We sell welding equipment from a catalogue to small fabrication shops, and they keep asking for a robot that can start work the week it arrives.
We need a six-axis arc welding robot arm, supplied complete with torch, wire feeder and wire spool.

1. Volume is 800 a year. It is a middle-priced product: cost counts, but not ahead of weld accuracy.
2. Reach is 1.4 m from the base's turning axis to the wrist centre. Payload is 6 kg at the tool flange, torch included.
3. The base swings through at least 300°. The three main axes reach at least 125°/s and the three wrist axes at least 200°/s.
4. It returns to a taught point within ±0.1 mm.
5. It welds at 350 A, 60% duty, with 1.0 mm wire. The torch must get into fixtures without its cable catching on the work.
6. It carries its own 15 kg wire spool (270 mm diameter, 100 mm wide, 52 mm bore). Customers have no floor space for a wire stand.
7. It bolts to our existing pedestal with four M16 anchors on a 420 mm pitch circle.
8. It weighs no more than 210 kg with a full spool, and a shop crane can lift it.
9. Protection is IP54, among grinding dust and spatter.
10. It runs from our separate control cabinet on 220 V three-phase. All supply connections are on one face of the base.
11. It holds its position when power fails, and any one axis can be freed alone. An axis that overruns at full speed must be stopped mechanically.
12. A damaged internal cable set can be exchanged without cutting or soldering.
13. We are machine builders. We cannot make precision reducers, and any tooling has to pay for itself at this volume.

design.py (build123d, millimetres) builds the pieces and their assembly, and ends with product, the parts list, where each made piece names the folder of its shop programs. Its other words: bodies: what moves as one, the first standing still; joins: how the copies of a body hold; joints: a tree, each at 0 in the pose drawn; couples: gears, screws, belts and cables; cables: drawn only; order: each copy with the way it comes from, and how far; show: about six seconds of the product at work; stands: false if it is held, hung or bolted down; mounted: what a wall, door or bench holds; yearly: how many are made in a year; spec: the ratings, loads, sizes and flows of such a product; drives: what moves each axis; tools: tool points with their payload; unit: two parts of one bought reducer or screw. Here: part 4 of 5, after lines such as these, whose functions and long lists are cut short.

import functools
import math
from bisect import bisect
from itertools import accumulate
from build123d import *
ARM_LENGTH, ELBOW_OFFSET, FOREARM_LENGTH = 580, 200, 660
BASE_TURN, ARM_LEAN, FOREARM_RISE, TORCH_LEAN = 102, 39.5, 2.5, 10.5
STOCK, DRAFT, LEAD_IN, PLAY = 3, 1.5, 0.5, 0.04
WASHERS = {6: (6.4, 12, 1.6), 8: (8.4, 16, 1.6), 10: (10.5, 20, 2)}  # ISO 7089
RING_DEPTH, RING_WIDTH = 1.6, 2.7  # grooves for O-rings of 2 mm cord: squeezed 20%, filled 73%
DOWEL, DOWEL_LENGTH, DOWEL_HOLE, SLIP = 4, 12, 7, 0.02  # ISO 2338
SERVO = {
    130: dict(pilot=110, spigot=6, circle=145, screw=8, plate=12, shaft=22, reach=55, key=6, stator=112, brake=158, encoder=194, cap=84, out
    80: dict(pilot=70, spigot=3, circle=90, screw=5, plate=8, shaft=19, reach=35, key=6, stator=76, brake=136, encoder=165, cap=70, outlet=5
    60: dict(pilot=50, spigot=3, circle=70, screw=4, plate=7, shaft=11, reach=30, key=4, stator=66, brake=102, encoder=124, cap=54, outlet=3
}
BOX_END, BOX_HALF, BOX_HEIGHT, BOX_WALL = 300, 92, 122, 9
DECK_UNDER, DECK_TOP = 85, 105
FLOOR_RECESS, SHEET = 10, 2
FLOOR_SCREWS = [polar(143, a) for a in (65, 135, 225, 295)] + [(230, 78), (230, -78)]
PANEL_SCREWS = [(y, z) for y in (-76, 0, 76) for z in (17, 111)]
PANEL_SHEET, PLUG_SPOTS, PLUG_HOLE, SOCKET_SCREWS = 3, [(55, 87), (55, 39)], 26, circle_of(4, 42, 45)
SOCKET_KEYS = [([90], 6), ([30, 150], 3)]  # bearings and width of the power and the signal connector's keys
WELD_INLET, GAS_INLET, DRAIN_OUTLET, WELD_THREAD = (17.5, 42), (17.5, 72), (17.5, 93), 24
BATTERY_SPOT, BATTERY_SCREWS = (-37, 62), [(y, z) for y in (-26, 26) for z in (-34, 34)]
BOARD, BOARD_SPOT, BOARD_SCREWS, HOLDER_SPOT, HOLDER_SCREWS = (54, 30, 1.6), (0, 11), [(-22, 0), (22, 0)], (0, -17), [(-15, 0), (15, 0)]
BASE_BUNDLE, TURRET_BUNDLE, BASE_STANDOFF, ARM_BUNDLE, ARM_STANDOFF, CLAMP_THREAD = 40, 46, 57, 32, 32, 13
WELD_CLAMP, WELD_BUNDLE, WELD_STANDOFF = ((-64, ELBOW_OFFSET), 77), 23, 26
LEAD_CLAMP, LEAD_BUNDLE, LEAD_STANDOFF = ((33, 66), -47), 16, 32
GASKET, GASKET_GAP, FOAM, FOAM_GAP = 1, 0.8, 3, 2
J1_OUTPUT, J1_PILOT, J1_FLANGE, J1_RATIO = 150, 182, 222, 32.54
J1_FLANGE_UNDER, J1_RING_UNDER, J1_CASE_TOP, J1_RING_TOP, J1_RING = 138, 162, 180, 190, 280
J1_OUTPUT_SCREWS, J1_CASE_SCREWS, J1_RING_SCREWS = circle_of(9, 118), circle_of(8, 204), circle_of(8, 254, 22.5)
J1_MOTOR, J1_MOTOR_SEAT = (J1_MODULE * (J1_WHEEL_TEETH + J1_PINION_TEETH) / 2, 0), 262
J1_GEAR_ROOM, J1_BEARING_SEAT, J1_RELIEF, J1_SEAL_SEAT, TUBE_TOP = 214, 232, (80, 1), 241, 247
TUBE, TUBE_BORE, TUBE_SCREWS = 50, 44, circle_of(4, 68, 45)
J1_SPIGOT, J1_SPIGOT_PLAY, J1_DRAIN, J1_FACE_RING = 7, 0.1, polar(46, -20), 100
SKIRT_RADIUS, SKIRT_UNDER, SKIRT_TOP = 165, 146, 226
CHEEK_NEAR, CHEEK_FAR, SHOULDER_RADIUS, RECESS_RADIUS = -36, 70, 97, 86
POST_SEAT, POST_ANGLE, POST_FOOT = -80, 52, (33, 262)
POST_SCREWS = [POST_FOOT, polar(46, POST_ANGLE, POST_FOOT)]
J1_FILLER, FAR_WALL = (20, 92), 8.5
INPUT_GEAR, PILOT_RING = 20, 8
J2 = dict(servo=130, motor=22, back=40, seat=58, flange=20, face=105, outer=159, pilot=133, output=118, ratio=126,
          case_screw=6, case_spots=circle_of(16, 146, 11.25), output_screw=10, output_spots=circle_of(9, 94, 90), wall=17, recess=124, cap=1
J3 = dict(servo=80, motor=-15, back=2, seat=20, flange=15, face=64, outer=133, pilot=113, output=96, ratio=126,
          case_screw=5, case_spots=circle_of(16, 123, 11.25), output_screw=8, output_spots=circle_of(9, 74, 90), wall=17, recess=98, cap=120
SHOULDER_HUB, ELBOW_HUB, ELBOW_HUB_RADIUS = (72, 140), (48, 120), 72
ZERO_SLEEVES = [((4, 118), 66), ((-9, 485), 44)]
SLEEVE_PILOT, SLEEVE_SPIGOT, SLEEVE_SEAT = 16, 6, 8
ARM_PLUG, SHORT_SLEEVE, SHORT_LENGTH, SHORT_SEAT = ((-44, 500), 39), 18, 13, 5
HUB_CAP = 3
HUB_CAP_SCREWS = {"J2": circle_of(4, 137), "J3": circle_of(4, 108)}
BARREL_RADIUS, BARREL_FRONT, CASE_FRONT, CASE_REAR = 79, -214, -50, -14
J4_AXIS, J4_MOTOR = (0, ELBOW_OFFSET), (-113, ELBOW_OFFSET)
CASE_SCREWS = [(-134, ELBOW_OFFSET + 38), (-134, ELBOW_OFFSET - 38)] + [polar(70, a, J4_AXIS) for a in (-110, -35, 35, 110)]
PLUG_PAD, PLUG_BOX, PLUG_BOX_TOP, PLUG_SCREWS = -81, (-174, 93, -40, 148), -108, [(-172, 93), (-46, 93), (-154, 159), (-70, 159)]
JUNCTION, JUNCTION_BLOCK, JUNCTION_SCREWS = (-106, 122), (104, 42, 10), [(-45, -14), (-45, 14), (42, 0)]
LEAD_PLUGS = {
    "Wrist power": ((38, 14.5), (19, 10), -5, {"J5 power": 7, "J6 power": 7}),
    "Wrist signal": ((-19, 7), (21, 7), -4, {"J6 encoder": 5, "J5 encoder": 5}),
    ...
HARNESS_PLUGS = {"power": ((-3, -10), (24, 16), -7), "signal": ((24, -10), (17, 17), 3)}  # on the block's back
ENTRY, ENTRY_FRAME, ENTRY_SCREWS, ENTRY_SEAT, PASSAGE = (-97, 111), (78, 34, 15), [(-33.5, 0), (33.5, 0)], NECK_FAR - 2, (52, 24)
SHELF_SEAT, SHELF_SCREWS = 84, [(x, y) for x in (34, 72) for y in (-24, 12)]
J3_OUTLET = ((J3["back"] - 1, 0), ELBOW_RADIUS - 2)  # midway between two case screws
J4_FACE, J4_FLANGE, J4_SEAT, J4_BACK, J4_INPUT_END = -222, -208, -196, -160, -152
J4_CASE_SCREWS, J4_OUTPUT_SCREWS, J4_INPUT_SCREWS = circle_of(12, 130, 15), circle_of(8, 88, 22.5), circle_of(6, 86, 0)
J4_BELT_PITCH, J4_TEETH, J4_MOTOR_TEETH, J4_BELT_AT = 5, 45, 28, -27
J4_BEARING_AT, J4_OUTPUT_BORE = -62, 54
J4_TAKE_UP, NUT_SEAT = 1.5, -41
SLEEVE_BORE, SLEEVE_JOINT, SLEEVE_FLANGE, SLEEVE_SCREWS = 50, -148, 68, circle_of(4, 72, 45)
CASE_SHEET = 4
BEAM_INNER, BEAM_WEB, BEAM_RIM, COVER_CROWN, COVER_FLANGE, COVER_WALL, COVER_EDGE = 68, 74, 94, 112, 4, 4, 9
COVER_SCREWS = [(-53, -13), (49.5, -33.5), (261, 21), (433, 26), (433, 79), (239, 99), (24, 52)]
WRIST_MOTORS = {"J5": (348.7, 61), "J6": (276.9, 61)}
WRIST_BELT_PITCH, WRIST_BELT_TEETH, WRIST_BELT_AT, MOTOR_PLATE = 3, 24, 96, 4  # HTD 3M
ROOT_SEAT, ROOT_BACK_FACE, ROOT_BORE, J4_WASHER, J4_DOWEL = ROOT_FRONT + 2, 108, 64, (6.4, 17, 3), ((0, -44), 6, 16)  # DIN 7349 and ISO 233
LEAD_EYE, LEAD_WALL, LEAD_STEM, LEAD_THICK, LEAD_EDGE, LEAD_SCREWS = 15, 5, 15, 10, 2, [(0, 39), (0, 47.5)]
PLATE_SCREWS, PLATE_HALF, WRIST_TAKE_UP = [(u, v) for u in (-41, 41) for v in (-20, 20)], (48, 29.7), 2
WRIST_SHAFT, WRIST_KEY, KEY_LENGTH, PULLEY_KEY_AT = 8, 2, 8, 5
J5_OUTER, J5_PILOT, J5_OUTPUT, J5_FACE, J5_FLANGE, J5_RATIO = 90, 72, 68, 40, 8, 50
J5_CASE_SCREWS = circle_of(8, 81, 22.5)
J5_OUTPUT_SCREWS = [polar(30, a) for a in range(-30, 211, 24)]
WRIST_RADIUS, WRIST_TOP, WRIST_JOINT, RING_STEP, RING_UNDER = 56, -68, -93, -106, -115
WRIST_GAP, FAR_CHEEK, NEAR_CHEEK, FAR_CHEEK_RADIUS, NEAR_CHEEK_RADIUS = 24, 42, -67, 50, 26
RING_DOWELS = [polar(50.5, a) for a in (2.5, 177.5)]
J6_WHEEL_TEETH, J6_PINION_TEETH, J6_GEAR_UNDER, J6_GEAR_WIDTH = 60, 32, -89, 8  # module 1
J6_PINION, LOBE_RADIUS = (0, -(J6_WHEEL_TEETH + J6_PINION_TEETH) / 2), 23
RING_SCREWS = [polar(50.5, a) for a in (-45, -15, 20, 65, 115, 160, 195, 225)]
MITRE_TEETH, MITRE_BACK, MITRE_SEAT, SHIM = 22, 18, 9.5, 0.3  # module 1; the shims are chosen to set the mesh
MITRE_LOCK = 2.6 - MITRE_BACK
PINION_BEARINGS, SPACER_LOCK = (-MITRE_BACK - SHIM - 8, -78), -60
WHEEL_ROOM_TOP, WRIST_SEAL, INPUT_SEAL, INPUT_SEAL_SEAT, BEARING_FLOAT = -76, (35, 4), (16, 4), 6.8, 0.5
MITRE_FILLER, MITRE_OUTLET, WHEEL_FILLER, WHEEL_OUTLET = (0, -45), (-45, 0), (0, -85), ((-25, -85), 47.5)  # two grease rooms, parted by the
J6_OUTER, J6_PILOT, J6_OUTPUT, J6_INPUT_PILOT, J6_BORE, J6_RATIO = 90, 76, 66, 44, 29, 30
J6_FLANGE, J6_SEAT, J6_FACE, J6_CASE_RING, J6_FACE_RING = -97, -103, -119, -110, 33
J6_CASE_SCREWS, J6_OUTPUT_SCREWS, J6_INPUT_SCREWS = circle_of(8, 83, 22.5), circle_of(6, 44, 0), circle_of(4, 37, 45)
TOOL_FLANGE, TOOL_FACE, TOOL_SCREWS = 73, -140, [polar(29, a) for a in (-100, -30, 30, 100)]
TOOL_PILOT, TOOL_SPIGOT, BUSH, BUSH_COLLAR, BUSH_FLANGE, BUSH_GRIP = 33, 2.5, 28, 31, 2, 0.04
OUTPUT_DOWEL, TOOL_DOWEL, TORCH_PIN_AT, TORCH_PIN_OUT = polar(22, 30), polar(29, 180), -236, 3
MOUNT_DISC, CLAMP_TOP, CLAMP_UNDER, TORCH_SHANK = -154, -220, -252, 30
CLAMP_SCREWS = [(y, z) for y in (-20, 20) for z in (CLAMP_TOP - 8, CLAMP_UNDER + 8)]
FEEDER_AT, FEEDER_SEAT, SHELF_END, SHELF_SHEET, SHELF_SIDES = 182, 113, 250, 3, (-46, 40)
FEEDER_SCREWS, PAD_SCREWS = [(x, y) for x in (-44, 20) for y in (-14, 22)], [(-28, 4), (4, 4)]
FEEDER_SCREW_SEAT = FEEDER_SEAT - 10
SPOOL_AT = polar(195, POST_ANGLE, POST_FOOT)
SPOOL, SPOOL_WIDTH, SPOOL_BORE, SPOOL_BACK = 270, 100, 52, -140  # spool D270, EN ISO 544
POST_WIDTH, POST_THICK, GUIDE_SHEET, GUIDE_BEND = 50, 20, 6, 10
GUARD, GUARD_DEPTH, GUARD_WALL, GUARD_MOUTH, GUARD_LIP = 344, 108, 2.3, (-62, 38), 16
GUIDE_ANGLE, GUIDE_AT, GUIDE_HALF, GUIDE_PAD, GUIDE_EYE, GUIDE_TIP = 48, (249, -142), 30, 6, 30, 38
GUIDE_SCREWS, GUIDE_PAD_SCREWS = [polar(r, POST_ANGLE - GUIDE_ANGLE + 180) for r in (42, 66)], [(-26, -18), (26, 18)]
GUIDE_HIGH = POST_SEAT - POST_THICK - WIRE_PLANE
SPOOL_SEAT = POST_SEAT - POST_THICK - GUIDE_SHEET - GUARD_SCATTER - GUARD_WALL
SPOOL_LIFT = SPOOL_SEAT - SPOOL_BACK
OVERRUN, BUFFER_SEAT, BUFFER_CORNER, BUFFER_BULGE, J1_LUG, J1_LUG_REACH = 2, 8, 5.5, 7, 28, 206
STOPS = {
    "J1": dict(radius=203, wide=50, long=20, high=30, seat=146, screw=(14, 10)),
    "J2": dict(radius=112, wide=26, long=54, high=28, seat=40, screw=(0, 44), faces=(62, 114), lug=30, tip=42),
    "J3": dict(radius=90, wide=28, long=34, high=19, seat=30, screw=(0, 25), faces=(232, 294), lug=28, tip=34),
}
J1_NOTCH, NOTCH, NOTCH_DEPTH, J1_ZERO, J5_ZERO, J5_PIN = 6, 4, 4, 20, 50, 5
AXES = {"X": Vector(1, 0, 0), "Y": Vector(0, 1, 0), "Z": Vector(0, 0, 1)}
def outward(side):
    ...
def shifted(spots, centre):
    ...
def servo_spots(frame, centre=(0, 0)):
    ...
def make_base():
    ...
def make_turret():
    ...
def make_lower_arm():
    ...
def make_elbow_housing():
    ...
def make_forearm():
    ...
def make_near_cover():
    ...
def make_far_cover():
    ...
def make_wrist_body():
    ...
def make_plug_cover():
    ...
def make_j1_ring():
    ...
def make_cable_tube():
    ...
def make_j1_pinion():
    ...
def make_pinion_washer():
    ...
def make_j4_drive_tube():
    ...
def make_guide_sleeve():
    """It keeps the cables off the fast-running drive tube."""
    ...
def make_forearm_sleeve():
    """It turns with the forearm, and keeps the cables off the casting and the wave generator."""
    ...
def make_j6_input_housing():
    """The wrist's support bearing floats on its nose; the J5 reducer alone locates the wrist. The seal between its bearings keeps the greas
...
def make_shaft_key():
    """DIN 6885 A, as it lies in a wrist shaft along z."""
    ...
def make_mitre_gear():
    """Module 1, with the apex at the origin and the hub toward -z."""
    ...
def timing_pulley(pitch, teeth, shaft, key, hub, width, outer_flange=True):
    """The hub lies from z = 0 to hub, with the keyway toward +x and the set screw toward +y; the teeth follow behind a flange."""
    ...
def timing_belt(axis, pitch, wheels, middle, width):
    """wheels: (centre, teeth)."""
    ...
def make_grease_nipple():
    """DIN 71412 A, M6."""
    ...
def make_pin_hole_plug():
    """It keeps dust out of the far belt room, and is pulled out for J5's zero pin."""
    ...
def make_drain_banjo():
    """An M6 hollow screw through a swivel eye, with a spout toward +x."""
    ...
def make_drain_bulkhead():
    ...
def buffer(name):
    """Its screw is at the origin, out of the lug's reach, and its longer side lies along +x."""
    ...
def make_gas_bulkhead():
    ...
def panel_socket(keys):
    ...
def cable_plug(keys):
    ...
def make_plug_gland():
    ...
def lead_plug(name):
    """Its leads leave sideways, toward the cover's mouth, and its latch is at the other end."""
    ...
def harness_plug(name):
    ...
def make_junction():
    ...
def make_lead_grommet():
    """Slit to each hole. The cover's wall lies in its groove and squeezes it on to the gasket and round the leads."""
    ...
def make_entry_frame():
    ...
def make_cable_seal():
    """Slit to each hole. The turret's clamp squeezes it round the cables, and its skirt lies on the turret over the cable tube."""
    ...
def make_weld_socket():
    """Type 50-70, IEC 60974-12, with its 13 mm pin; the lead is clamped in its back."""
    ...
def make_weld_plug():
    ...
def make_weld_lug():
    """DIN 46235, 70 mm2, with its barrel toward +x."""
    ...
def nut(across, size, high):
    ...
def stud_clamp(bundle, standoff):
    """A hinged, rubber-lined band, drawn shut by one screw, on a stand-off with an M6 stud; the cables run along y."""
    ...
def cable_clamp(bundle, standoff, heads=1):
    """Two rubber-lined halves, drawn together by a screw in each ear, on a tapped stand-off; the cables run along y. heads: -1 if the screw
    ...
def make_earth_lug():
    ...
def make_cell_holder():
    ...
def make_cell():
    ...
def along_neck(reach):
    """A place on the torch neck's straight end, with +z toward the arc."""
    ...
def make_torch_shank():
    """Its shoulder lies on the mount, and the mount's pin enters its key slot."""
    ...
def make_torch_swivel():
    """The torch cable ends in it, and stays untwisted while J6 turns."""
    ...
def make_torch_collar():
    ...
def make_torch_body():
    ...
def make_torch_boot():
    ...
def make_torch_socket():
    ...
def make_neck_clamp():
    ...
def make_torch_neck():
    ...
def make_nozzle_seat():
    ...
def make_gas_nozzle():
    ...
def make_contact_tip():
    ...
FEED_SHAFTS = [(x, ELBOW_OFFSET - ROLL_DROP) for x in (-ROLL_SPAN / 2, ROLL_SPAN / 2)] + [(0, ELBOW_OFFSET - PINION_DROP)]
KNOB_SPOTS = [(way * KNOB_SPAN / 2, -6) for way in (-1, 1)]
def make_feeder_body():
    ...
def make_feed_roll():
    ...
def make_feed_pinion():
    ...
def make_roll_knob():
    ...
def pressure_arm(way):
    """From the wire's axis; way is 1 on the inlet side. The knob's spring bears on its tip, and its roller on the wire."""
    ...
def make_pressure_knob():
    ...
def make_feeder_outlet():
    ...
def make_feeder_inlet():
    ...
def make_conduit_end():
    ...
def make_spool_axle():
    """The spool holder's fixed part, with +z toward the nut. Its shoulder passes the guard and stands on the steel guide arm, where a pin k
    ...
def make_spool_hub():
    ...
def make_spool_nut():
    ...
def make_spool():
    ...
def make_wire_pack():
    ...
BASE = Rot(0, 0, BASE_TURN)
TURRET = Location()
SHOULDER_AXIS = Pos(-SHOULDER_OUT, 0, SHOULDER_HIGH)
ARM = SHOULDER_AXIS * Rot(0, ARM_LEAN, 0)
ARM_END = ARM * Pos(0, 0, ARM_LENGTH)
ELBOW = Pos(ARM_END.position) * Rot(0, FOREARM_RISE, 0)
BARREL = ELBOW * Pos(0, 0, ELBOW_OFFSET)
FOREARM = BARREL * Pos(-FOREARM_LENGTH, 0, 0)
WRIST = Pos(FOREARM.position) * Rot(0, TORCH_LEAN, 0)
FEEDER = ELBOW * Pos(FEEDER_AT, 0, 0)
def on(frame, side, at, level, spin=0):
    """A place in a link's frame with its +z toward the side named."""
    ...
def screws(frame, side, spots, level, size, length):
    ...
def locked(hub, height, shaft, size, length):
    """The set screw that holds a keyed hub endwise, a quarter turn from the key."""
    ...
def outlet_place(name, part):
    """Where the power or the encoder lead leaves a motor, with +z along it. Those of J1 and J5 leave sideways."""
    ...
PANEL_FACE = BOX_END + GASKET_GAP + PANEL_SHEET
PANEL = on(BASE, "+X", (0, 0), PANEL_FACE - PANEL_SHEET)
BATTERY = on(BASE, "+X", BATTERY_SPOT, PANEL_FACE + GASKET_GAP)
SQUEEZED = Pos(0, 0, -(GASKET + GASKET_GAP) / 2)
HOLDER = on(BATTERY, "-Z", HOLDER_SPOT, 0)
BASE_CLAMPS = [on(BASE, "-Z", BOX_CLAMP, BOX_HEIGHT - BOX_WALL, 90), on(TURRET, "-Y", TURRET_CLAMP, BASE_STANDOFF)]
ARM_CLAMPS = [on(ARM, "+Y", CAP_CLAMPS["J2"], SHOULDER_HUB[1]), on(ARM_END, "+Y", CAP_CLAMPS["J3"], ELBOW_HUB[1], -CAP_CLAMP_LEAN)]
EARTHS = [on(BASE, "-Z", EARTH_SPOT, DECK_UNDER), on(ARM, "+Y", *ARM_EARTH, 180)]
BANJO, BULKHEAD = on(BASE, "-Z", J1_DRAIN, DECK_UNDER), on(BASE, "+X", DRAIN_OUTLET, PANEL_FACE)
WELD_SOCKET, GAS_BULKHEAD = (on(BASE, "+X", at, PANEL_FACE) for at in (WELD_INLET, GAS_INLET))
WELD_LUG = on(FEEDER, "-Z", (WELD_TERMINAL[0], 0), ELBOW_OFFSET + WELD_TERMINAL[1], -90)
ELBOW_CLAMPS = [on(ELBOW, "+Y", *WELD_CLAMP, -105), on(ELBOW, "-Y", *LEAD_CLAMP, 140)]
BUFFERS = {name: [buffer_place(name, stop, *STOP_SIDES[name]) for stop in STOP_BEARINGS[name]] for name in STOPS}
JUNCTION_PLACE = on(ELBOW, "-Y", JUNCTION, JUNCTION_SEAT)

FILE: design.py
HUBS = [(ARM, J2), (ARM_END, J3)]
GREASE_FILLERS = [on(TURRET, "+Z", J1_FILLER, SKIRT_TOP + 3), *[on(frame, "+Y", (0, 0), joint["face"] + joint["wall"]) for frame, joint in HUBS], on(WRIST, "+Z", MITRE_FILLER, NEAR_CHEEK_RADIUS - 1), on(WRIST, "+Y", WHEEL_FILLER, WRIST_RADIUS - 1)]
GREASE_OUTLETS = [BULKHEAD * Pos(0, 0, 7), on(SHOULDER_AXIS, "+Z", (0, J2["back"] - 1), SHOULDER_RADIUS - 2), on(ELBOW, "+X", *J3_OUTLET),
                  on(WRIST, "+X", *WHEEL_OUTLET), on(WRIST, "+X", MITRE_OUTLET, NEAR_CHEEK_RADIUS - 1.5)]
SOCKETS = [on(BASE, "+X", at, PANEL_FACE) for at in PLUG_SPOTS]
MOTORS = {
    "J1": on(TURRET, "-Z", J1_MOTOR, J1_MOTOR_SEAT, 180),
    "J2": on(SHOULDER_AXIS, "+Y", (0, 0), J2["motor"]),
    "J3": on(ELBOW, "+Y", (0, 0), J3["motor"], 180),
    "J4": on(ELBOW, "+X", J4_MOTOR, CASE_FRONT, -90),
    "J5": on(FOREARM, "+Y", WRIST_MOTORS["J5"], BEAM_WEB),
    "J6": on(FOREARM, "-Y", WRIST_MOTORS["J6"], -BEAM_WEB, 180),
}
MOTOR_FRAMES = {"J1": 130, "J2": 130, "J3": 80, "J4": 60, "J5": 60, "J6": 60}
PLATES = [on(FOREARM, "+Y", WRIST_MOTORS["J5"], BEAM_WEB), on(FOREARM, "-Y", WRIST_MOTORS["J6"], -BEAM_WEB)]
PULLEY_HUB = WRIST_BELT_AT - 6 - BEAM_WEB - J5_FLANGE
MOTOR_PULLEYS = [MOTORS[name] * Pos(0, 0, J5_FLANGE) for name in ("J5", "J6")]
J4_PULLEY = MOTORS["J4"] * Pos(0, 0, J4_BELT_AT - CASE_FRONT - 15)
PINION = WRIST * Pos(*J6_PINION, 0) * Rot(0, 0, 180 / J6_PINION_TEETH)
INPUT_SHAFT = FOREARM * Rot(0, TORCH_LEAN - FOREARM_RISE - 180 / J6_PINION_TEETH + 180 / MITRE_TEETH, 0)
SHAFT_PULLEYS = [on(FOREARM, "+Y", (0, 0), BEAM_WEB + J5_FLANGE), on(INPUT_SHAFT, "-Y", (0, 0), -BEAM_WEB - J5_FLANGE)]
MITRES = [PINION, on(INPUT_SHAFT, "+Y", (0, 0), J6_PINION[1])]
INPUT_BEARINGS = [on(FOREARM, "+Y", (0, 0), -BEAM_WEB - J5_FLANGE + y) for y in (11, 0)]
POST = on(TURRET, "-Y", POST_FOOT, POST_SEAT, POST_ANGLE)
GUIDE = on(TURRET, "-Y", SPOOL_AT, POST_SEAT - POST_THICK, GUIDE_ANGLE)
GUIDE_END = on(GUIDE, "+X", (GUIDE_AT[1], GUIDE_HIGH), GUIDE_AT[0], 90)
HUB = on(TURRET, "-Y", SPOOL_AT, SPOOL_SEAT)
*ROLLS, FEED_DRIVE = [FEEDER * Pos(x, 0, z) for x, z in FEED_SHAFTS]

if __name__ == "__main__":
    stator, brake, encoder, rotor = ({frame: part(frame) for frame in SERVO} for part in (servo_stator, servo_brake, servo_encoder, servo_rotor))
    large, small = ("J1", "J2"), ("J4", "J5", "J6")
    nipple, gland, sleeve, mitre, motor_plate, earth_lug = make_grease_nipple(), make_plug_gland(), make_zero_sleeve(), make_mitre_gear(), make_motor_plate(), make_earth_lug()
    roll, roll_knob, pressure_knob, shaft_key, shim = make_feed_roll(), make_roll_knob(), make_pressure_knob(), make_shaft_key(), washer(WRIST_SHAFT, 14, SHIM)
    motor_shaft, wrist_shaft = (SERVO[60]["shaft"], SERVO[60]["key"]), (WRIST_SHAFT, WRIST_KEY)
    motor_pulley, shaft_pulley = (timing_pulley(WRIST_BELT_PITCH, WRIST_BELT_TEETH, *shaft, PULLEY_HUB, 10, shaft == motor_shaft) for shaft in (motor_shaft, wrist_shaft))
    washers, arm_clamp = {size: washer(*sizes) for size, sizes in WASHERS.items()}, cable_clamp(ARM_BUNDLE, ARM_STANDOFF)
    standoff, buffers = round_part("Z", (3, 0), (5.5, 0), (5.5, 12), (3, 12)), {name: buffer(name) for name in STOPS}
    dowel, cover_gasket = dowel_pin(DOWEL, DOWEL_LENGTH), make_cover_gasket()
    assembly = Compound(children=[
        BASE * make_base(),  # Base-1
        BASE * Pos(0, 0, FLOOR_RECESS - (FOAM + FOAM_GAP) / 2) * make_floor_gasket(),  # Floor gasket-1
        BASE * Pos(0, 0, FLOOR_RECESS - FOAM_GAP - SHEET) * make_floor_plate(),  # Floor plate-1
        *screws(BASE, "-Z", FLOOR_SCREWS, FLOOR_RECESS - FOAM_GAP - SHEET, 4, 10),  # Floor screw
        PANEL * make_connector_panel(),  # Connector panel-1
        PANEL * SQUEEZED * make_panel_gasket(),  # Panel gasket-1
        *screws(BASE, "+X", PANEL_SCREWS, PANEL_FACE, 5, 10),  # Panel screw
        SOCKETS[0] * panel_socket(SOCKET_KEYS[0]),  # Socket-1
        SOCKETS[1] * panel_socket(SOCKET_KEYS[1]),  # Signal socket-1
        *[screw for place in SOCKETS for screw in screws(place, "+Z", SOCKET_SCREWS, 4, 3, 8)],  # Socket screw
        SOCKETS[0] * cable_plug(SOCKET_KEYS[0]),  # Plug-1
        SOCKETS[1] * cable_plug(SOCKET_KEYS[1]),  # Signal plug-1
        SOCKETS[0] * gland,  # Plug gland-1
        SOCKETS[1] * gland,  # Signal gland-1
        WELD_SOCKET * make_weld_socket(),  # Weld socket-1
        on(WELD_SOCKET, "-Z", (0, 0), -PANEL_SHEET) * nut(30, WELD_THREAD, 6),  # Weld socket nut-1
        WELD_SOCKET * make_weld_plug(),  # Weld plug-1
        GAS_BULKHEAD * make_gas_bulkhead(),  # Gas bulkhead-1
        BANJO * make_drain_banjo(),  # Drain banjo-1
        BULKHEAD * make_drain_bulkhead(),  # Drain bulkhead-1
        *[place * Pos(0, 0, -PANEL_SHEET - 5) * nut(16, 10, 5) for place in (BULKHEAD, GAS_BULKHEAD)],  # Bulkhead nut
        *[place * buffers["J1"] for place in BUFFERS["J1"]],  # J1 buffer
        *[place * buffers["J2"] for place in BUFFERS["J2"]],  # J2 buffer
        *[place * buffers["J3"] for place in BUFFERS["J3"]],  # J3 buffer
        *[place * Pos(0, 0, BUFFER_SEAT) * cap_screw(6, 20) for places in BUFFERS.values() for place in places],  # Buffer screw
        BATTERY * make_battery_cover(),  # Battery cover-1
        BATTERY * SQUEEZED * make_battery_gasket(),  # Battery gasket-1
        *screws(BATTERY, "+Z", BATTERY_SCREWS, PANEL_SHEET, 3, 8),  # Battery cover screw
        *[on(BATTERY, "-Z", at, 0) * standoff for at in shifted(BOARD_SCREWS, BOARD_SPOT)],  # Standoff
        *screws(BATTERY, "+Z", shifted(BOARD_SCREWS, BOARD_SPOT), PANEL_SHEET, 3, 8),  # Standoff screw
        on(BATTERY, "-Z", BOARD_SPOT, -12) * make_battery_board(),  # Battery board-1
        *screws(BATTERY, "-Z", shifted(BOARD_SCREWS, BOARD_SPOT), -12 - BOARD[2], 3, 6),  # Board screw
        HOLDER * make_cell_holder(),  # Cell holder-1
        *[on(HOLDER, "+Z", at, 2) * button_screw(3, 5) for at in HOLDER_SCREWS],  # Holder screw
        on(HOLDER, "+X", (0, 11.5), -25.15) * make_cell(),  # Encoder cell-1
        *[place * earth_lug for place in EARTHS],  # Earth lug
        *[place * Pos(0, 0, 1) * cap_screw(5, 8) for place in EARTHS],  # Earth screw
        BASE_CLAMPS[0] * cable_clamp(BASE_BUNDLE, BASE_STANDOFF),  # Base cable clamp-1
        BASE_CLAMPS[1] * cable_clamp(TURRET_BUNDLE, BASE_STANDOFF, -1),  # Turret cable clamp-1
        TURRET * make_cable_seal(),  # Cable seal-1
        *[on(place, "-Z", (0, 0), -wall) * cap_screw(8, 20) for place, wall in zip(BASE_CLAMPS, (BOX_WALL - 1, FAR_WALL))],  # Base clamp screw
        BASE * make_cable_tube(),  # Cable tube-1
        Pos(0, 0, DECK_UNDER + RING_DEPTH / 2) * o_ring(TUBE),  # Tube O-ring-1
        *screws(BASE, "-Z", TUBE_SCREWS, DECK_UNDER - 4, 4, 12),  # Tube screw
        BASE * make_j1_output(),  # J1 output-1
        Pos(0, 0, DECK_TOP + RING_DEPTH / 2) * o_ring(J1_FACE_RING),  # J1 O-ring-1
        *screws(BASE, "-Z", J1_OUTPUT_SCREWS, DECK_UNDER, 10, 35),  # J1 output screw
        TURRET * make_j1_case(),  # J1 case-1
        Pos(0, 0, J1_RING_UNDER + PILOT_RING + RING_WIDTH / 2) * o_ring(J1_PILOT - 3),  # J1 case O-ring-1
        Pos(0, 0, J1_RING_TOP + RING_DEPTH / 2) * o_ring(J1_GEAR_ROOM + 1),  # Turret O-ring-1
        *screws(TURRET, "-Z", J1_CASE_SCREWS, J1_FLANGE_UNDER, 8, 40),  # J1 case screw
        TURRET * make_j1_ring(),  # J1 ring-1
        *screws(TURRET, "-Z", J1_RING_SCREWS, J1_RING_UNDER, 10, 45),  # J1 ring screw
        Rot(0, 0, 180) * make_j1_centre_gear(),  # J1 centre gear-1
        Pos(0, 0, J1_BEARING_SEAT - 10) * inner_ring(65, 85, 10),  # J1 bearing inner-1
        Pos(0, 0, J1_BEARING_SEAT - 10) * outer_ring(65, 85, 10),  # J1 bearing outer-1
        Pos(0, 0, J1_SEAL_SEAT - 8) * round_part("Z", (68, 0), (68, 8), (52, 8), (TUBE, 2), (54, 0), (56, 6), (65, 6), (65, 0)),  # J1 oil seal-1
        TURRET * make_turret(),  # Turret-1
        Pos(*J1_MOTOR, 0) * Rot(0, 0, 180) * make_j1_pinion(),  # J1 pinion-1
        MOTORS["J1"] * Pos(0, 0, SERVO[130]["reach"] + 1) * make_pinion_washer(),  # Pinion washer-1
        MOTORS["J1"] * Pos(0, 0, SERVO[130]["reach"] + 4) * button_screw(6, 16),  # Pinion screw-1
        *[MOTORS[name] * stator[130] for name in large],  # Large stator
        *[MOTORS[name] * brake[130] for name in large],  # Large brake
        *[MOTORS[name] * encoder[130] for name in large],  # Large encoder
        *[MOTORS[name] * rotor[130] for name in large],  # Large rotor
        *[outlet_place(name, "power") * round_plug("power") for name in large],  # Large power plug
        *[outlet_place(name, "encoder") * round_plug("encoder") for name in large],  # Large encoder plug
        *[MOTORS[name] * Pos(0, 0, RING_DEPTH / 2) * o_ring(SERVO[130]["ring"]) for name in large],  # Large motor O-ring
        *[screw for name in large for screw in screws(MOTORS[name], "-Z", servo_spots(130), -SERVO[130]["plate"], 8, 25)],  # Large motor screw
        *[place * nipple for place in GREASE_FILLERS],  # Grease nipple
        *[place * set_screw(6, 6) for place in GREASE_OUTLETS],  # Grease plug
        SHOULDER_AXIS * cycloid_case(J2),  # J2 case-1
        on(SHOULDER_AXIS, "+Y", (0, 0), J2["back"] + PILOT_RING + RING_WIDTH / 2) * o_ring(J2["pilot"] - 3),  # J2 case O-ring-1
        *screws(SHOULDER_AXIS, "+Y", J2["case_spots"], J2["seat"] + J2["flange"], 6, 35),  # J2 case screw
        ARM * cycloid_output(J2),  # J2 output-1
        SHOULDER_AXIS * cycloid_input(J2),  # J2 input gear-1
        *[MOTORS[name] * Pos(0, 0, SERVO[MOTOR_FRAMES[name]]["reach"] + INPUT_GEAR) * cap_screw(6, 30) for name in ("J2", "J3")],  # Input gear screw
        ARM * make_lower_arm(),  # Lower arm-1
        *[on(frame, "+Y", (0, 0), joint["face"] - RING_DEPTH / 2) * o_ring(50) for frame, joint in HUBS],  # Output O-ring
        *[on(ARM, "+Y", at, J2["face"] + J2["wall"]) * washers[10] for at in J2["output_spots"]],  # J2 washer
        *screws(ARM, "+Y", J2["output_spots"], J2["face"] + J2["wall"] + WASHERS[10][2], 10, 35),  # J2 output screw
        *[on(ARM_END, "+Y", at, J3["face"] + J3["wall"]) * washers[8] for at in J3["output_spots"]],  # J3 washer
        *screws(ARM_END, "+Y", J3["output_spots"], J3["face"] + J3["wall"] + WASHERS[8][2], 8, 30),  # J3 output screw
        on(ARM, "+Y", (0, 0), SHOULDER_HUB[1] - HUB_CAP) * make_shoulder_cap(),  # Shoulder cap-1
        on(ARM_END, "+Y", (0, 0), ELBOW_HUB[1] - HUB_CAP) * make_elbow_cap(),  # Elbow cap-1
        *screws(ARM, "+Y", HUB_CAP_SCREWS["J2"], SHOULDER_HUB[1], 4, 10) + screws(ARM_END, "+Y", HUB_CAP_SCREWS["J3"], ELBOW_HUB[1], 4, 10),  # Cap screw
        *[place * arm_clamp for place in ARM_CLAMPS],  # Arm cable clamp
        *[on(place, "-Z", (0, 0), -HUB_CAP) * cap_screw(8, 12) for place in ARM_CLAMPS],  # Arm clamp screw
        *[on(ARM, "-Y", at, level) * sleeve for at, level in ZERO_SLEEVES],  # Zero sleeve
        *[on(ARM, "-Y", at, level - SLEEVE_SEAT) * cap_screw(8, 25) for at, level in ZERO_SLEEVES],  # Zero screw
        on(ARM, "-Y", *ARM_PLUG) * make_short_sleeve(),  # Short sleeve-1
        on(ARM, "-Y", *ARM_PLUG) * Pos(0, 0, SHORT_SEAT) * cap_screw(8, 16),  # Arm plug-1
        ARM_END * cycloid_output(J3),  # J3 output-1
        ELBOW * cycloid_case(J3),  # J3 case-1
        on(ELBOW, "+Y", (0, 0), J3["back"] + PILOT_RING + RING_WIDTH / 2) * o_ring(J3["pilot"] - 3),  # J3 case O-ring-1
        *screws(ELBOW, "+Y", J3["case_spots"], J3["seat"] + J3["flange"], 5, 25),  # J3 case screw
        ELBOW * Rot(0, 180, 0) * cycloid_input(J3),  # J3 input gear-1
        ELBOW * make_elbow_housing(),  # Elbow housing-1
        MOTORS["J3"] * stator[80],  # J3 stator-1
        MOTORS["J3"] * brake[80],  # J3 brake-1
        MOTORS["J3"] * encoder[80],  # J3 encoder-1
        MOTORS["J3"] * rotor[80],  # J3 rotor-1
        MOTORS["J3"] * servo_plug(80),  # J3 power plug-1
        MOTORS["J3"] * Pos(0, 0, RING_DEPTH / 2) * o_ring(SERVO[80]["ring"]),  # J3 motor O-ring-1
        *screws(MOTORS["J3"], "-Z", servo_spots(80), -SERVO[80]["plate"], 5, 16),  # J3 motor screw
        JUNCTION_PLACE * make_junction(),  # Junction-1
        JUNCTION_PLACE * lead_plug("Wrist power"),  # Wrist power plug-1
        JUNCTION_PLACE * lead_plug("Wrist signal"),  # Wrist signal plug-1
        JUNCTION_PLACE * lead_plug("Feeder"),  # Feeder plug-1
        JUNCTION_PLACE * lead_plug("Elbow signal"),  # Elbow signal plug-1
        JUNCTION_PLACE * lead_plug("Elbow power"),  # Elbow power plug-1
        JUNCTION_PLACE * harness_plug("power"),  # Harness power plug-1
        JUNCTION_PLACE * harness_plug("signal"),  # Harness signal plug-1
        *screws(JUNCTION_PLACE, "+Z", JUNCTION_SCREWS, JUNCTION_BLOCK[2] - 4, 3, 12),  # Junction screw
        ELBOW * make_entry_frame(),  # Entry frame-1
        *screws(ELBOW, "+Y", shifted(ENTRY_SCREWS, ENTRY), ENTRY_SEAT + ENTRY_FRAME[2], 5, 25),  # Entry frame screw
        ELBOW_CLAMPS[0] * stud_clamp(WELD_BUNDLE, WELD_STANDOFF),  # Weld lead clamp-1
        ELBOW_CLAMPS[1] * stud_clamp(LEAD_BUNDLE, LEAD_STANDOFF),  # Wrist lead clamp-1
        on(ELBOW, "-Y", (0, 0), PLUG_PAD - GASKET_GAP) * SQUEEZED * make_plug_cover_gasket(),  # Plug cover gasket-1

        ELBOW * make_lead_grommet(),  # Lead grommet-1
        ELBOW * Pos(0, -GASKET_GAP, 0) * make_plug_cover(),  # Plug cover-1
        *screws(ELBOW, "-Y", PLUG_SCREWS, PLUG_PAD - GASKET_GAP - COVER_FLANGE, 4, 12),  # Plug cover screw
        BARREL * make_j4_case(),  # J4 case-1
        *screws(BARREL, "-X", J4_CASE_SCREWS, J4_FLANGE, 5, 25),  # J4 case screw
        BARREL * make_j4_output(),  # J4 output-1
        BARREL * make_j4_wave_generator(),  # J4 wave generator-1
        BARREL * make_j4_drive_tube(),  # J4 drive tube-1
        *screws(BARREL, "+X", J4_INPUT_SCREWS, J4_INPUT_END + 6, 4, 12),  # J4 tube screw
        on(BARREL, "+X", (0, 0), J4_BEARING_AT) * inner_ring(75, 95, 10),  # J4 bearing inner-1
        on(BARREL, "+X", (0, 0), J4_BEARING_AT) * outer_ring(75, 95, 10),  # J4 bearing outer-1
        *[MOTORS[name] * stator[60] for name in small],  # Small stator
        *[MOTORS[name] * brake[60] for name in small],  # Small brake
        *[MOTORS[name] * encoder[60] for name in small],  # Small encoder
        *[MOTORS[name] * rotor[60] for name in small],  # Small rotor
        *[MOTORS[name] * servo_plug(60) for name in small],  # Small power plug
        *screws(MOTORS["J4"], "-Z", servo_spots(60), -SERVO[60]["plate"], 4, 20),  # J4 motor screw
        on(ELBOW, "+X", J4_MOTOR, NUT_SEAT) * make_j4_nut_plate(),  # J4 nut plate-1
        J4_PULLEY * timing_pulley(J4_BELT_PITCH, J4_MOTOR_TEETH, *motor_shaft, 9, 10),  # J4 pulley-1
        *[locked(place, PULLEY_KEY_AT, motor_shaft[0], 4, 5) for place in (J4_PULLEY, *MOTOR_PULLEYS)] + [locked(place, PULLEY_KEY_AT, WRIST_SHAFT, 4, 5) for place in SHAFT_PULLEYS],  # Pulley set screw
        ELBOW * timing_belt("X", J4_BELT_PITCH, [(J4_AXIS, J4_TEETH), (J4_MOTOR, J4_MOTOR_TEETH)], J4_BELT_AT, 9),  # J4 belt-1
        on(ELBOW, "+X", (0, 0), CASE_REAR + GASKET_GAP) * SQUEEZED * make_belt_cover_gasket(),  # Belt cover gasket-1
        on(ELBOW, "+X", (0, 0), CASE_REAR + GASKET_GAP) * make_belt_cover(),  # Belt cover-1
        *screws(ELBOW, "+X", CASE_SCREWS, CASE_REAR + GASKET_GAP + CASE_SHEET, 4, 12),  # Belt cover screw
        BARREL * make_guide_sleeve(),  # Guide sleeve-1
        *screws(BARREL, "+X", SLEEVE_SCREWS, CASE_REAR + GASKET_GAP + CASE_SHEET + 6, 4, 10),  # Sleeve screw
        BARREL * make_forearm_sleeve(),  # Forearm sleeve-1
        FOREARM * make_forearm(),  # Forearm-1
        on(BARREL, "+X", J4_DOWEL[0], J4_FACE - J4_DOWEL[2] / 2) * dowel_pin(*J4_DOWEL[1:]),  # J4 dowel-1
        on(FOREARM, "+X", (0, 0), ROOT_SEAT - LEAD_THICK) * make_lead_holder(),  # Lead holder-1
        *screws(FOREARM, "-X", LEAD_SCREWS, ROOT_SEAT - LEAD_THICK, 4, 20),  # Lead holder screw
        *[on(FOREARM, "-X", at, ROOT_SEAT) * washer(*J4_WASHER) for at in J4_OUTPUT_SCREWS],  # J4 washer
        *screws(FOREARM, "-X", J4_OUTPUT_SCREWS, ROOT_SEAT - J4_WASHER[2], 6, 30),  # J4 output screw
        on(FOREARM, "+Y", (-J5_ZERO, 0), BEAM_WEB + STOCK) * make_pin_hole_plug(),  # Pin hole plug-1
        *[on(FOREARM, "-Y", (0, 0), level) * SQUEEZED * cover_gasket for level in (-BEAM_RIM - GASKET_GAP, BEAM_RIM)],  # Cover gasket
        FOREARM * Pos(0, -GASKET_GAP, 0) * make_near_cover(),  # Near cover-1
        FOREARM * Pos(0, GASKET_GAP, 0) * make_far_cover(),  # Far cover-1
        *screws(FOREARM, "-Y", COVER_SCREWS, -BEAM_RIM - GASKET_GAP - COVER_FLANGE, 4, 12) + screws(FOREARM, "+Y", COVER_SCREWS, BEAM_RIM + GASKET_GAP + COVER_FLANGE, 4, 12),  # Cover screw
        *[place * motor_plate for place in PLATES],  # Motor plate
        *[screw for place in PLATES for screw in screws(place, "-Z", servo_spots(60), -SERVO[60]["plate"], 4, 12)],  # Wrist motor screw
        *[screw for place in PLATES for screw in screws(place, "+Z", PLATE_SCREWS, MOTOR_PLATE, 4, 10)],  # Motor plate screw
        *[place * motor_pulley for place in MOTOR_PULLEYS],  # Motor pulley
        *[place * shaft_pulley for place in SHAFT_PULLEYS],  # Shaft pulley
        FOREARM * timing_belt("Y", WRIST_BELT_PITCH, [((0, 0), WRIST_BELT_TEETH), (WRIST_MOTORS["J5"], WRIST_BELT_TEETH)], WRIST_BELT_AT, 9),  # J5 belt-1
        FOREARM * timing_belt("Y", WRIST_BELT_PITCH, [((0, 0), WRIST_BELT_TEETH), (WRIST_MOTORS["J6"], WRIST_BELT_TEETH)], -WRIST_BELT_AT, 9),  # J6 belt-1
        FOREARM * make_j5_case(),  # J5 case-1
        FOREARM * make_j5_wave_generator(),  # J5 wave generator-1
        WRIST * make_j5_output(),  # J5 output-1
        *screws(FOREARM, "+Y", J5_CASE_SCREWS, BEAM_WEB + J5_FLANGE, 4, 16),  # J5 case screw
        *screws(WRIST, "-Y", J5_OUTPUT_SCREWS, WRIST_GAP, 3, 20),  # J5 output screw
        FOREARM * make_j6_input_housing(),  # J6 input housing-1
        *screws(FOREARM, "-Y", J5_CASE_SCREWS, -BEAM_WEB - J5_FLANGE, 4, 14),  # Input housing screw
        INPUT_SHAFT * make_j6_input_shaft(),  # J6 input shaft-1
        *[place * inner_ring(8, 19, 6) for place in INPUT_BEARINGS],  # Input bearing inner
        *[place * outer_ring(8, 19, 6) for place in INPUT_BEARINGS],  # Input bearing outer
        on(FOREARM, "-Y", (0, 0), INPUT_SEAL_SEAT + INPUT_SEAL[1] - BEAM_WEB - J5_FLANGE) * lip_seal(WRIST_SHAFT, *INPUT_SEAL),  # Input seal-1
        on(WRIST, "+Y", (0, 0), NEAR_CHEEK) * inner_ring(30, 42, 7),  # Wrist bearing inner-1
        on(WRIST, "+Y", (0, 0), NEAR_CHEEK) * outer_ring(30, 42, 7),  # Wrist bearing outer-1
        WRIST * make_wrist_body(),  # Wrist body-1
        *[place * mitre for place in MITRES],  # Mitre gear
        *[locked(place, MITRE_LOCK, WRIST_SHAFT - SLIP, 3, 4) for place in MITRES],  # Mitre set screw
        *[place * Pos(0, 0, -MITRE_BACK - SHIM) * shim for place in MITRES],  # Mitre shim
        *[place * Pos(0, 0, MITRE_SEAT / 2 - MITRE_BACK) * shaft_key for place in MITRES] + [SHAFT_PULLEYS[1] * Pos(0, 0, PULLEY_KEY_AT) * shaft_key],  # Shaft key
        PINION * make_j6_pinion_shaft(),  # J6 pinion shaft-1
        *[PINION * Pos(0, 0, z) * inner_ring(10, 26, 8) for z in PINION_BEARINGS],  # Pinion bearing inner
        *[PINION * Pos(0, 0, z) * outer_ring(10, 26, 8) for z in PINION_BEARINGS],  # Pinion bearing outer
        PINION * make_bearing_spacer(),  # Bearing spacer-1
        on(WRIST, "-Y", (0, SPACER_LOCK), J6_PINION[1] - 12.95 - 6) * set_screw(4, 6),  # Spacer lock screw-1
        WRIST * Pos(0, 0, WHEEL_ROOM_TOP) * lip_seal(BUSH, *WRIST_SEAL),  # Wrist seal-1
        WRIST * make_guide_ring(),  # Guide ring-1
        WRIST * make_j6_wheel(),  # J6 wheel-1
        *screws(WRIST, "+Z", J6_INPUT_SCREWS, J6_GEAR_UNDER + J6_GEAR_WIDTH, 3, 12),  # J6 wheel screw
        WRIST * make_j6_wave_generator(),  # J6 wave generator-1
        WRIST * make_j6_case(),  # J6 case-1
        WRIST * Pos(0, 0, J6_CASE_RING + RING_WIDTH / 2) * o_ring(J6_PILOT - 3),  # J6 case O-ring-1
        *screws(WRIST, "+Z", J6_CASE_SCREWS, J6_FLANGE, 3, 12),  # J6 case screw
        WRIST * make_j6_output(),  # J6 output-1
        WRIST * make_wrist_ring(),  # Wrist ring-1
        *[on(WRIST, "+Z", at, WRIST_JOINT - DOWEL_LENGTH / 2) * dowel for at in RING_DOWELS],  # Ring dowel
        *screws(WRIST, "-Z", RING_SCREWS, RING_UNDER, 5, 30),  # Ring screw
        WRIST * make_tool_flange(),  # Tool flange-1
        WRIST * Pos(0, 0, J6_FACE + RING_DEPTH / 2) * o_ring(J6_FACE_RING),  # Flange O-ring-1
        *[on(WRIST, "+Z", at, level - DOWEL_LENGTH / 2) * dowel for at, level in ((OUTPUT_DOWEL, J6_FACE), (TOOL_DOWEL, TOOL_FACE))],  # Tool dowel
        on(WRIST, "-X", (0, TORCH_PIN_AT), TORCH_PIN_OUT - TORCH_SHANK / 2) * dowel,  # Torch pin-1
        *screws(WRIST, "-Z", J6_OUTPUT_SCREWS, J6_FACE - 10, 4, 16),  # Flange screw
        WRIST * make_wrist_bush(),  # Wrist bush-1
        WRIST * make_bush_liner(),  # Bush liner-1
        WRIST * make_torch_mount(),  # Torch mount-1
        *screws(WRIST, "-Z", TOOL_SCREWS, MOUNT_DISC, 5, 25),  # Mount screw
        WRIST * make_torch_clamp(),  # Torch clamp-1
        *screws(WRIST, "+X", CLAMP_SCREWS, 11.5, 4, 20),  # Clamp screw
        WRIST * make_torch_shank(),  # Torch shank-1
        WRIST * make_torch_swivel(),  # Torch swivel-1
        WRIST * make_torch_collar(),  # Torch collar-1
        WRIST * make_torch_body(),  # Torch body-1
        WRIST * make_torch_boot(),  # Torch boot-1
        WRIST * make_torch_socket(),  # Torch socket-1
        WRIST * make_neck_clamp(),  # Neck clamp-1
        WRIST * make_torch_neck(),  # Torch neck-1
        WRIST * along_neck(0) * make_nozzle_seat(),  # Nozzle seat-1
        WRIST * along_neck(0) * make_gas_nozzle(),  # Gas nozzle-1
        WRIST * along_neck(0) * make_contact_tip(),  # Contact tip-1
        ELBOW * Pos(0, 0, SHELF_SEAT) * make_feeder_shelf(),  # Feeder shelf-1
        *screws(ELBOW, "+Z", SHELF_SCREWS, SHELF_SEAT + SHELF_SHEET, 6, 14),  # Shelf screw
        FEEDER * make_feeder_pad(),  # Feeder pad-1
        *screws(FEEDER, "-Z", PAD_SCREWS, SHELF_SEAT, 6, 16),  # Pad screw
        *[on(FEEDER, "-Z", at, FEEDER_SCREW_SEAT) * washers[6] for at in FEEDER_SCREWS],  # Feeder washer
        *screws(FEEDER, "-Z", FEEDER_SCREWS, FEEDER_SCREW_SEAT - WASHERS[6][2], 6, 20),  # Feeder screw
        FEEDER * make_feeder_body(),  # Feeder body-1
        *[place * roll for place in ROLLS],  # Feed roll
        *[place * roll_knob for place in ROLLS],  # Roll knob
        FEED_DRIVE * make_feed_pinion(),  # Feed pinion-1
        FEEDER * Pos(0, 0, ELBOW_OFFSET) * pressure_arm(1),  # Pressure arm-1
        FEEDER * Pos(0, 0, ELBOW_OFFSET) * pressure_arm(-1),  # Outlet pressure arm-1
        *[FEEDER * Pos(*at, ELBOW_OFFSET) * pressure_knob for at in KNOB_SPOTS],  # Pressure knob
        FEEDER * Pos(0, 0, ELBOW_OFFSET) * make_feeder_outlet(),  # Feeder outlet-1
        WELD_LUG * make_weld_lug(),  # Weld lug-1
        WELD_LUG * Pos(0, 0, 4) * washers[8],  # Weld lug washer-1
        WELD_LUG * Pos(0, 0, 4 + WASHERS[8][2]) * cap_screw(8, 16),  # Weld lug screw-1
        FEEDER * Pos(0, 0, ELBOW_OFFSET) * make_feeder_inlet(),  # Feeder inlet-1
        POST * make_spool_post(),  # Spool post-1
        *screws(TURRET, "-Y", POST_SCREWS, POST_SEAT - 9, 10, 20),  # Post screw
        GUIDE * make_guide_arm(),  # Guide arm-1
        *screws(GUIDE, "+Z", GUIDE_SCREWS, GUIDE_SHEET, 6, 16),  # Guide arm screw
        GUIDE_END * make_guide_pad(),  # Guide pad-1
        *screws(GUIDE_END, "+Z", GUIDE_PAD_SCREWS, GUIDE_PAD, 5, 12),  # Guide pad screw
        GUIDE_END * Pos(0, 0, GUIDE_PAD) * make_conduit_end(),  # Conduit end-1
        GUIDE_END * Pos(0, 0, -6) * nut(18, 12, 6),  # Conduit nut-1
        HUB * Pos(0, 0, -GUARD_WALL) * make_spool_guard(),  # Spool guard-1
        HUB * make_spool_axle(),  # Spool axle-1
        on(TURRET, "+Y", SPOOL_AT, POST_SEAT) * cap_screw(10, 40),  # Axle screw-1
        HUB * make_spool_hub(),  # Spool hub-1
        HUB * Pos(0, 0, SPOOL_LIFT) * make_spool(),  # Spool-1
        HUB * Pos(0, 0, SPOOL_LIFT) * make_wire_pack(),  # Wire pack-1
        HUB * Pos(0, 0, SPOOL_LIFT + SPOOL_WIDTH - 10) * make_spool_nut(),  # Spool nut-1
    ])

# ---- The product ----

IVORY, BLACK = "#d3d6c8 paint", "black paint"


def made(folder, material, finish, **more):
    return dict(folder=folder, material=material, finish=finish, **more)


def bought(name, finish, grams, material="steel C45", **more):
    return dict(bought=name, finish=finish, grams=grams, material=material, **more)


def copies(name, last=1, first=1):
    return [f"{name}-{k}" for k in range(first, last + 1)]


def one(*names):
    return [f"{name}-1" for name in names]


def spot(frame, *at):
    return tuple((frame * Pos(*at)).position)


def way(frame, side):
    return tuple(Vector(spot(frame, *outward(side))) - frame.position)


def put(names, frame=None, side=None, travel=60):
    step = {"put": [names] if isinstance(names, str) else names}
    return step if frame is None else {**step, "from": way(frame, side), "travel": travel}


def led(names, frame, *moves):
    return {"put": names, "path": [tuple(Vector(spot(frame, *move)) - frame.position) for move in moves]}


def group(name, frame, side, travel, *steps):
    return [{"group": name, "steps": [s for step in steps for s in (step if isinstance(step, list) else [step])]}, put("@" + name, frame, side, travel)]


def servo_plugs(prefix):
    return ("power plug", "encoder plug") if prefix == "Large" else ("power plug",)


def servo_pieces(prefix, name, frame, body_finish, grams):
    shaft_end = dict(threads=tapped("+Z", [(0, 0)], 6, SERVO[frame]["reach"], 19)) if SERVO[frame]["tapped"] else {}
    return {f"{prefix} stator": bought(name, body_finish, grams[0], "aluminium 6063-T6"), f"{prefix} rotor": bought(name, "steel", grams[1], **shaft_end),
            f"{prefix} brake": bought(name, BLACK, grams[2]), f"{prefix} encoder": bought(name, "black plastic", grams[3], "PA6-GF30"),
            **{f"{prefix} {part}": bought(name, "nickel", 25, "zinc") if frame == 130 else bought(name, "black plastic", 6, "PA6-GF30") for part in servo_plugs(prefix)}}


def cycloid_pieces(prefix, name, joint, grams):
    return {f"{prefix} case": bought(name, "blackened steel", grams[0]), f"{prefix} input gear": bought(name, "steel", grams[2]),
            f"{prefix} output": bought(name, "steel", grams[1], threads=tapped("+Y", joint["output_spots"], joint["output_screw"], joint["face"], 21))}


def bearing_pieces(prefix, name, grams):
    return {f"{prefix} bearing {ring}": bought(name, "steel", grams * share, "bearing steel 100Cr6") for ring, share in (("inner", 0.35), ("outer", 0.65))}


def pulley_piece(name, shaft, key, grams):
    return bought(f"timing pulley {name}, bore {shaft} with keyway {key}", "aluminium", grams, "aluminium 6061-T6", threads=tapped("+Y", [(0, PULLEY_KEY_AT)], 4, 11, 11 - shaft / 2))


def servo_copies(prefix, k=1):
    return [f"{prefix} {part}-{k}" for part in ("stator", "brake", "encoder", *servo_plugs(prefix))]


def bearing(prefix, k=1):
    return [f"{prefix} bearing inner-{k}", f"{prefix} bearing outer-{k}"]


def hinge(name, on_body, moves, frame, side, at=(0, 0, 0), **more):
    return dict(name=name, type="hinge", on=on_body, moves=moves, at=spot(frame, *at), axis=way(frame, side), **more)


def route(legs):
    """legs: (body, frame, points); a point is x, y, z, and may go on with its direction. Gives body, place and direction of each."""
    stops = [(body_name, frame, p) for body_name, frame, *points in legs for p in points]
    places = [Vector(spot(frame, *p[:3])) for _, frame, p in stops]
    runs = [(b - a).normalized() for a, b in zip(places, places[1:])]
    ways = [Vector(spot(frame, *p[3:])) - frame.position if len(p) > 3 else a + b for (_, frame, p), a, b in zip(stops, runs[:1] + runs, runs + runs[-1:])]
    return [(stop[0], place, along.normalized()) for stop, place, along in zip(stops, places, ways)]


def cable(diameter, *legs, finish="black rubber"):
    return dict(d=diameter, finish=finish, through=[[body_name, tuple(place), tuple(along)] for body_name, place, along in route(legs)])


def in_lane(lane, *legs):
    """The legs of one cable in a bundle; lane is its x and y from the middle where the bundle runs upward."""
    aside, up = Vector(*lane), AXES["Z"]
    return [(body_name, Location(), (*(place + aside - (along + up) * (aside.dot(along) / (1 + along.Z))), *along)) for body_name, place, along in route(legs)]


J1_UNIT = "hollow cycloidal reducer RV-50C, 490 N m, with centre gear m2 z101"
J4_UNIT = "large-bore strain wave reducer size 32, 50:1, with crossed roller bearing, sealed and greased for life"
J5_UNIT = "strain wave reducer size 20, 50:1, with keyed input shaft and crossed roller bearing, sealed and greased for life"
J6_UNIT = "large-bore strain wave reducer size 20, 30:1, with crossed roller bearing"
TORCH = "robot MIG torch 350 A at 60% duty, air-cooled, with collision switch and endless swivel for current, gas and switch"
FEED_UNIT = "wire feeder with DC motor 24 V 65 W and gearbox, two driven rolls, sprung pressure arms and gas valve"
HOLDER_UNIT, WIRE = "spool holder with friction brake", "welding wire ER70S-6 1.0 mm, 15 kg on spool D270"
POWER_POLES, SIGNAL_POLES = "26-pole, coding A with one wide key, 250 V, 6 poles 25 A, 19 poles 13 A and a leading earth 25 A on the shell", "24-pole, coding B with two narrow keys, 50 V 5 A"
POWER_PLUG, SIGNAL_PLUG = f"plug with sleeve contacts, {POWER_POLES}, latch, hood and gland M25", f"plug with pin contacts, {SIGNAL_POLES}, latch, hood and gland M25"
JUNCTION_UNIT = "connector block 250 V 13 A, with high-current contacts on a 3 mm pitch, two harness plugs and five side-entry lead plugs, all latching and each with its own coding"
# Every screw goes in with medium-strength thread locker, the grease plugs with thread sealant, and the wrist ring on liquid flange sealant
# Once the wrist belts are tight, a bead of silicone fills the gaps round the two motor plates
# The flanges of the J4 to J6 motors, the J5 case, the J6 input housing and the guide sleeve go on liquid flange sealant too; J4's belt is tightened before it sets
CAP_SCREWS = {
    "Floor": "M4x10", "Panel": "M5x10", "Socket": "M3x8", "Battery cover": "M3x8", "Standoff": "M3x8", "Board": "M3x6", "Tube": "M4x12", "J1 output": "M10x35", "J1 case": "M8x40",
    "J1 ring": "M10x45", "Large motor": "M8x25", "J2 case": "M6x35", "Input gear": "M6x30", "J2 output": "M10x35", "J3 output": "M8x30", "Cap": "M4x10", "Zero": "M8x25",
    "J3 case": "M5x25", "J3 motor": "M5x16", "Junction": "M3x12", "Plug cover": "M4x12", "J4 case": "M5x25", "J4 tube": "M4x12", "J4 motor": "M4x20", "Belt cover": "M4x12", "Sleeve": "M4x10",
    "J4 output": "M6x30", "Cover": "M4x12", "Wrist motor": "M4x12", "Motor plate": "M4x10", "J5 case": "M4x16", "J5 output": "M3x20", "Input housing": "M4x14", "J6 wheel": "M3x12",
    "J6 case": "M3x12", "Ring": "M5x30", "Flange": "M4x16", "Mount": "M5x25", "Clamp": "M4x20", "Shelf": "M6x14", "Pad": "M6x16", "Feeder": "M6x20", "Post": "M10x20",
    "Guide arm": "M6x16", "Guide pad": "M5x12", "Axle": "M10x40", "Earth": "M5x8", "Base clamp": "M8x20", "Arm clamp": "M8x12", "Buffer": "M6x20",
    "Entry frame": "M5x25", "Lead holder": "M4x20", "Weld lug": "M8x16",
}
SCREW_FINISHES = dict.fromkeys(("Cover", "Plug cover", "Belt cover", "Cap", "J4 output", "J5 output"), IVORY) | dict.fromkeys(
    ("Zero", "Ring", "Mount", "Clamp", "J3 motor", "J4 motor", "Panel", "Socket", "Battery cover", "Sleeve", "Earth", "Entry frame", "Weld lug"), "zinc steel")
TORCH_COPIES = one("Torch shank", "Torch collar", "Torch body", "Torch boot", "Torch socket", "Neck clamp", "Torch neck", "Nozzle seat", "Gas nozzle", "Contact tip")
FEEDER_COPIES = one("Feeder body", "Feeder outlet", "Feeder inlet", "Pressure arm", "Outlet pressure arm") + copies("Pressure knob", 2)
JUNCTION_PLUGS = [f"{name} plug" for name in LEAD_PLUGS] + [f"Harness {name} plug" for name in HARNESS_PLUGS]
JUNCTION_COPIES = one("Junction", *JUNCTION_PLUGS)
J5_COUNT = len(J5_OUTPUT_SCREWS)

PIECES = {
    "Base": made("base", "ductile iron", BLACK),
    "Turret": made("turret", "ductile iron", IVORY),
    "Lower arm": made("lower_arm", "aluminium A356", IVORY),
    "Elbow housing": made("elbow_housing", "aluminium A356", IVORY),
    "Forearm": made("forearm", "aluminium A356", IVORY),
    "Near cover": made("near_cover", "aluminium A356", IVORY),
    "Far cover": made("far_cover", "aluminium A356", IVORY),
    "Plug cover": made("plug_cover", "aluminium A356", IVORY),
    "Wrist body": made("wrist_body", "aluminium A356", IVORY),
    "J1 ring": made("j1_ring", "steel C45", "blackened steel"),
    "Cable tube": made("cable_tube", "steel C45", "blackened steel"),
    "J1 pinion": made("j1_pinion", "case-hardening steel 16MnCr5", "steel"),
    "Pinion washer": made("pinion_washer", "steel C45", "blackened steel"),
    "J4 drive tube": made("j4_drive_tube", "aluminium 6061-T6", "aluminium"),
    "Guide sleeve": made("guide_sleeve", "acetal (POM)", "white plastic"),
    "Forearm sleeve": made("forearm_sleeve", "acetal (POM)", "white plastic"),
    "J6 input housing": made("j6_input_housing", "aluminium 6061-T6", "aluminium"),
    "J6 input shaft": made("j6_input_shaft", "alloy steel 42CrMo4", "steel"),
    "J6 pinion shaft": made("j6_pinion_shaft", "alloy steel 42CrMo4", "steel"),
    "Bearing spacer": made("bearing_spacer", "steel C45", "steel"),
    "J6 wheel": made("j6_wheel", "case-hardening steel 16MnCr5", "steel"),
    "Tool flange": made("tool_flange", "stainless steel 303", "stainless steel"),
    "Wrist bush": made("wrist_bush", "steel C45", "blackened steel"),
    "Bush liner": made("bush_liner", "acetal (POM)", "black plastic"),
    "Guide ring": made("guide_ring", "acetal (POM)", "black plastic"),
    "Torch mount": made("torch_mount", "aluminium 6061-T6", "aluminium"),
    "Zero sleeve": made("zero_sleeve", "steel C45", IVORY),
    "Short sleeve": made("short_sleeve", "steel C45", IVORY),
    "Wrist ring": made("wrist_ring", "aluminium 6061-T6", BLACK),
    "Torch clamp": made("torch_clamp", "aluminium 6061-T6", "aluminium"),
    "Feeder pad": made("feeder_pad", "phenolic laminate", "#2b2622 plastic"),

    "Spool post": made("spool_post", "mild steel S235", BLACK),
    "Floor plate": made("floor_plate", "mild steel S235", BLACK),
    "Connector panel": made("connector_panel", "mild steel S235", BLACK),
    "Battery cover": made("battery_cover", "mild steel S235", BLACK),
    "Battery board": made("battery_board", "FR4", "green plastic"),
    "Shoulder cap": made("shoulder_cap", "mild steel S235", IVORY),
    "Elbow cap": made("elbow_cap", "mild steel S235", IVORY),
    "Belt cover": made("belt_cover", "aluminium 5052-H32", IVORY),
    "Motor plate": made("motor_plate", "mild steel S235", "zinc steel"),
    "J4 nut plate": made("j4_nut_plate", "mild steel S235", "zinc steel"),
    "Lead holder": made("lead_holder", "acetal (POM)", "black plastic"),
    "Floor gasket": made("floor_gasket", "foam", "black rubber"),
    "Panel gasket": made("panel_gasket", "rubber EPDM", "black rubber"),
    "Battery gasket": made("battery_gasket", "rubber EPDM", "black rubber"),
    "Plug cover gasket": made("plug_cover_gasket", "rubber EPDM", "black rubber"),
    "Cover gasket": made("cover_gasket", "rubber EPDM", "black rubber"),
    "Belt cover gasket": made("belt_cover_gasket", "rubber EPDM", "black rubber"),
    "Guide pad": made("guide_pad", "phenolic laminate", "#9a6a3c plastic"),
    "Feeder shelf": made("feeder_shelf", "mild steel S235", BLACK),
    "Guide arm": made("guide_arm", "structural steel S355", BLACK),
    "Spool guard": made("spool_guard", "PETG", "clear"),
    **{f"{name} screw": {"bought": "ISO4762 " + size, "finish": SCREW_FINISHES.get(name, "blackened steel")} for name, size in CAP_SCREWS.items()},
    "Arm plug": {"bought": "ISO4762 M8x16", "finish": "zinc steel"},
    "Pinion screw": {"bought": "ISO7380 M6x16"},
    "Holder screw": {"bought": "ISO7380 M3x5"},
    "Pulley set screw": {"bought": "ISO4026 M4x5"},
    "Spacer lock screw": {"bought": "ISO4026 M4x6"},
    "Mitre set screw": {"bought": "ISO4026 M3x4"},
    "Grease plug": {"bought": "ISO4026 M6x6", "finish": IVORY},
    "Feeder washer": {"bought": "ISO7089 M6"},
    "J2 washer": {"bought": "ISO7089 M10"},
    "J3 washer": {"bought": "ISO7089 M8"},
    "Weld lug washer": {"bought": "ISO7089 M8"},
    "J4 washer": bought("thick washer DIN 7349 6.4x17x3", IVORY, 4.6),
    "J4 dowel": {"bought": f"ISO2338 {J4_DOWEL[1]}x{J4_DOWEL[2]}"},
    **{name: {"bought": f"ISO2338 {DOWEL}x{DOWEL_LENGTH}"} for name in ("Ring dowel", "Tool dowel", "Torch pin")},
    "Shaft key": bought("parallel key DIN 6885 A 2x2x8", "steel", 0.25),
    "Mitre shim": bought("shim ring DIN 988 8x14x0.3", "steel", 0.25),
    "Bulkhead nut": {"bought": "ISO4035 M10"},
    "J1 O-ring": {"bought": "ORING 100x2"},
    "Large motor O-ring": {"bought": "ORING 110x2"},
    "J3 motor O-ring": {"bought": "ORING 73x2"},
    "J6 case O-ring": {"bought": "ORING 73x2"},
    "Flange O-ring": {"bought": "ORING 33x2"},
    "Output O-ring": {"bought": "ORING 50x2"},
    "Tube O-ring": {"bought": "ORING 50x2"},
    "Turret O-ring": {"bought": "ORING 215x2"},
    "J1 case O-ring": {"bought": "ORING 179x2"},
    "J2 case O-ring": {"bought": "ORING 130x2"},
    "J3 case O-ring": {"bought": "ORING 110x2"},
    "J1 oil seal": bought("radial shaft seal 50x68x8 DIN 3760", "black rubber", 25, "rubber NBR"),
    "Wrist seal": bought("radial shaft seal 28x35x4", "black rubber", 3, "rubber NBR"),
    "Input seal": bought("radial shaft seal 8x16x4", "black rubber", 1.2, "rubber NBR"),
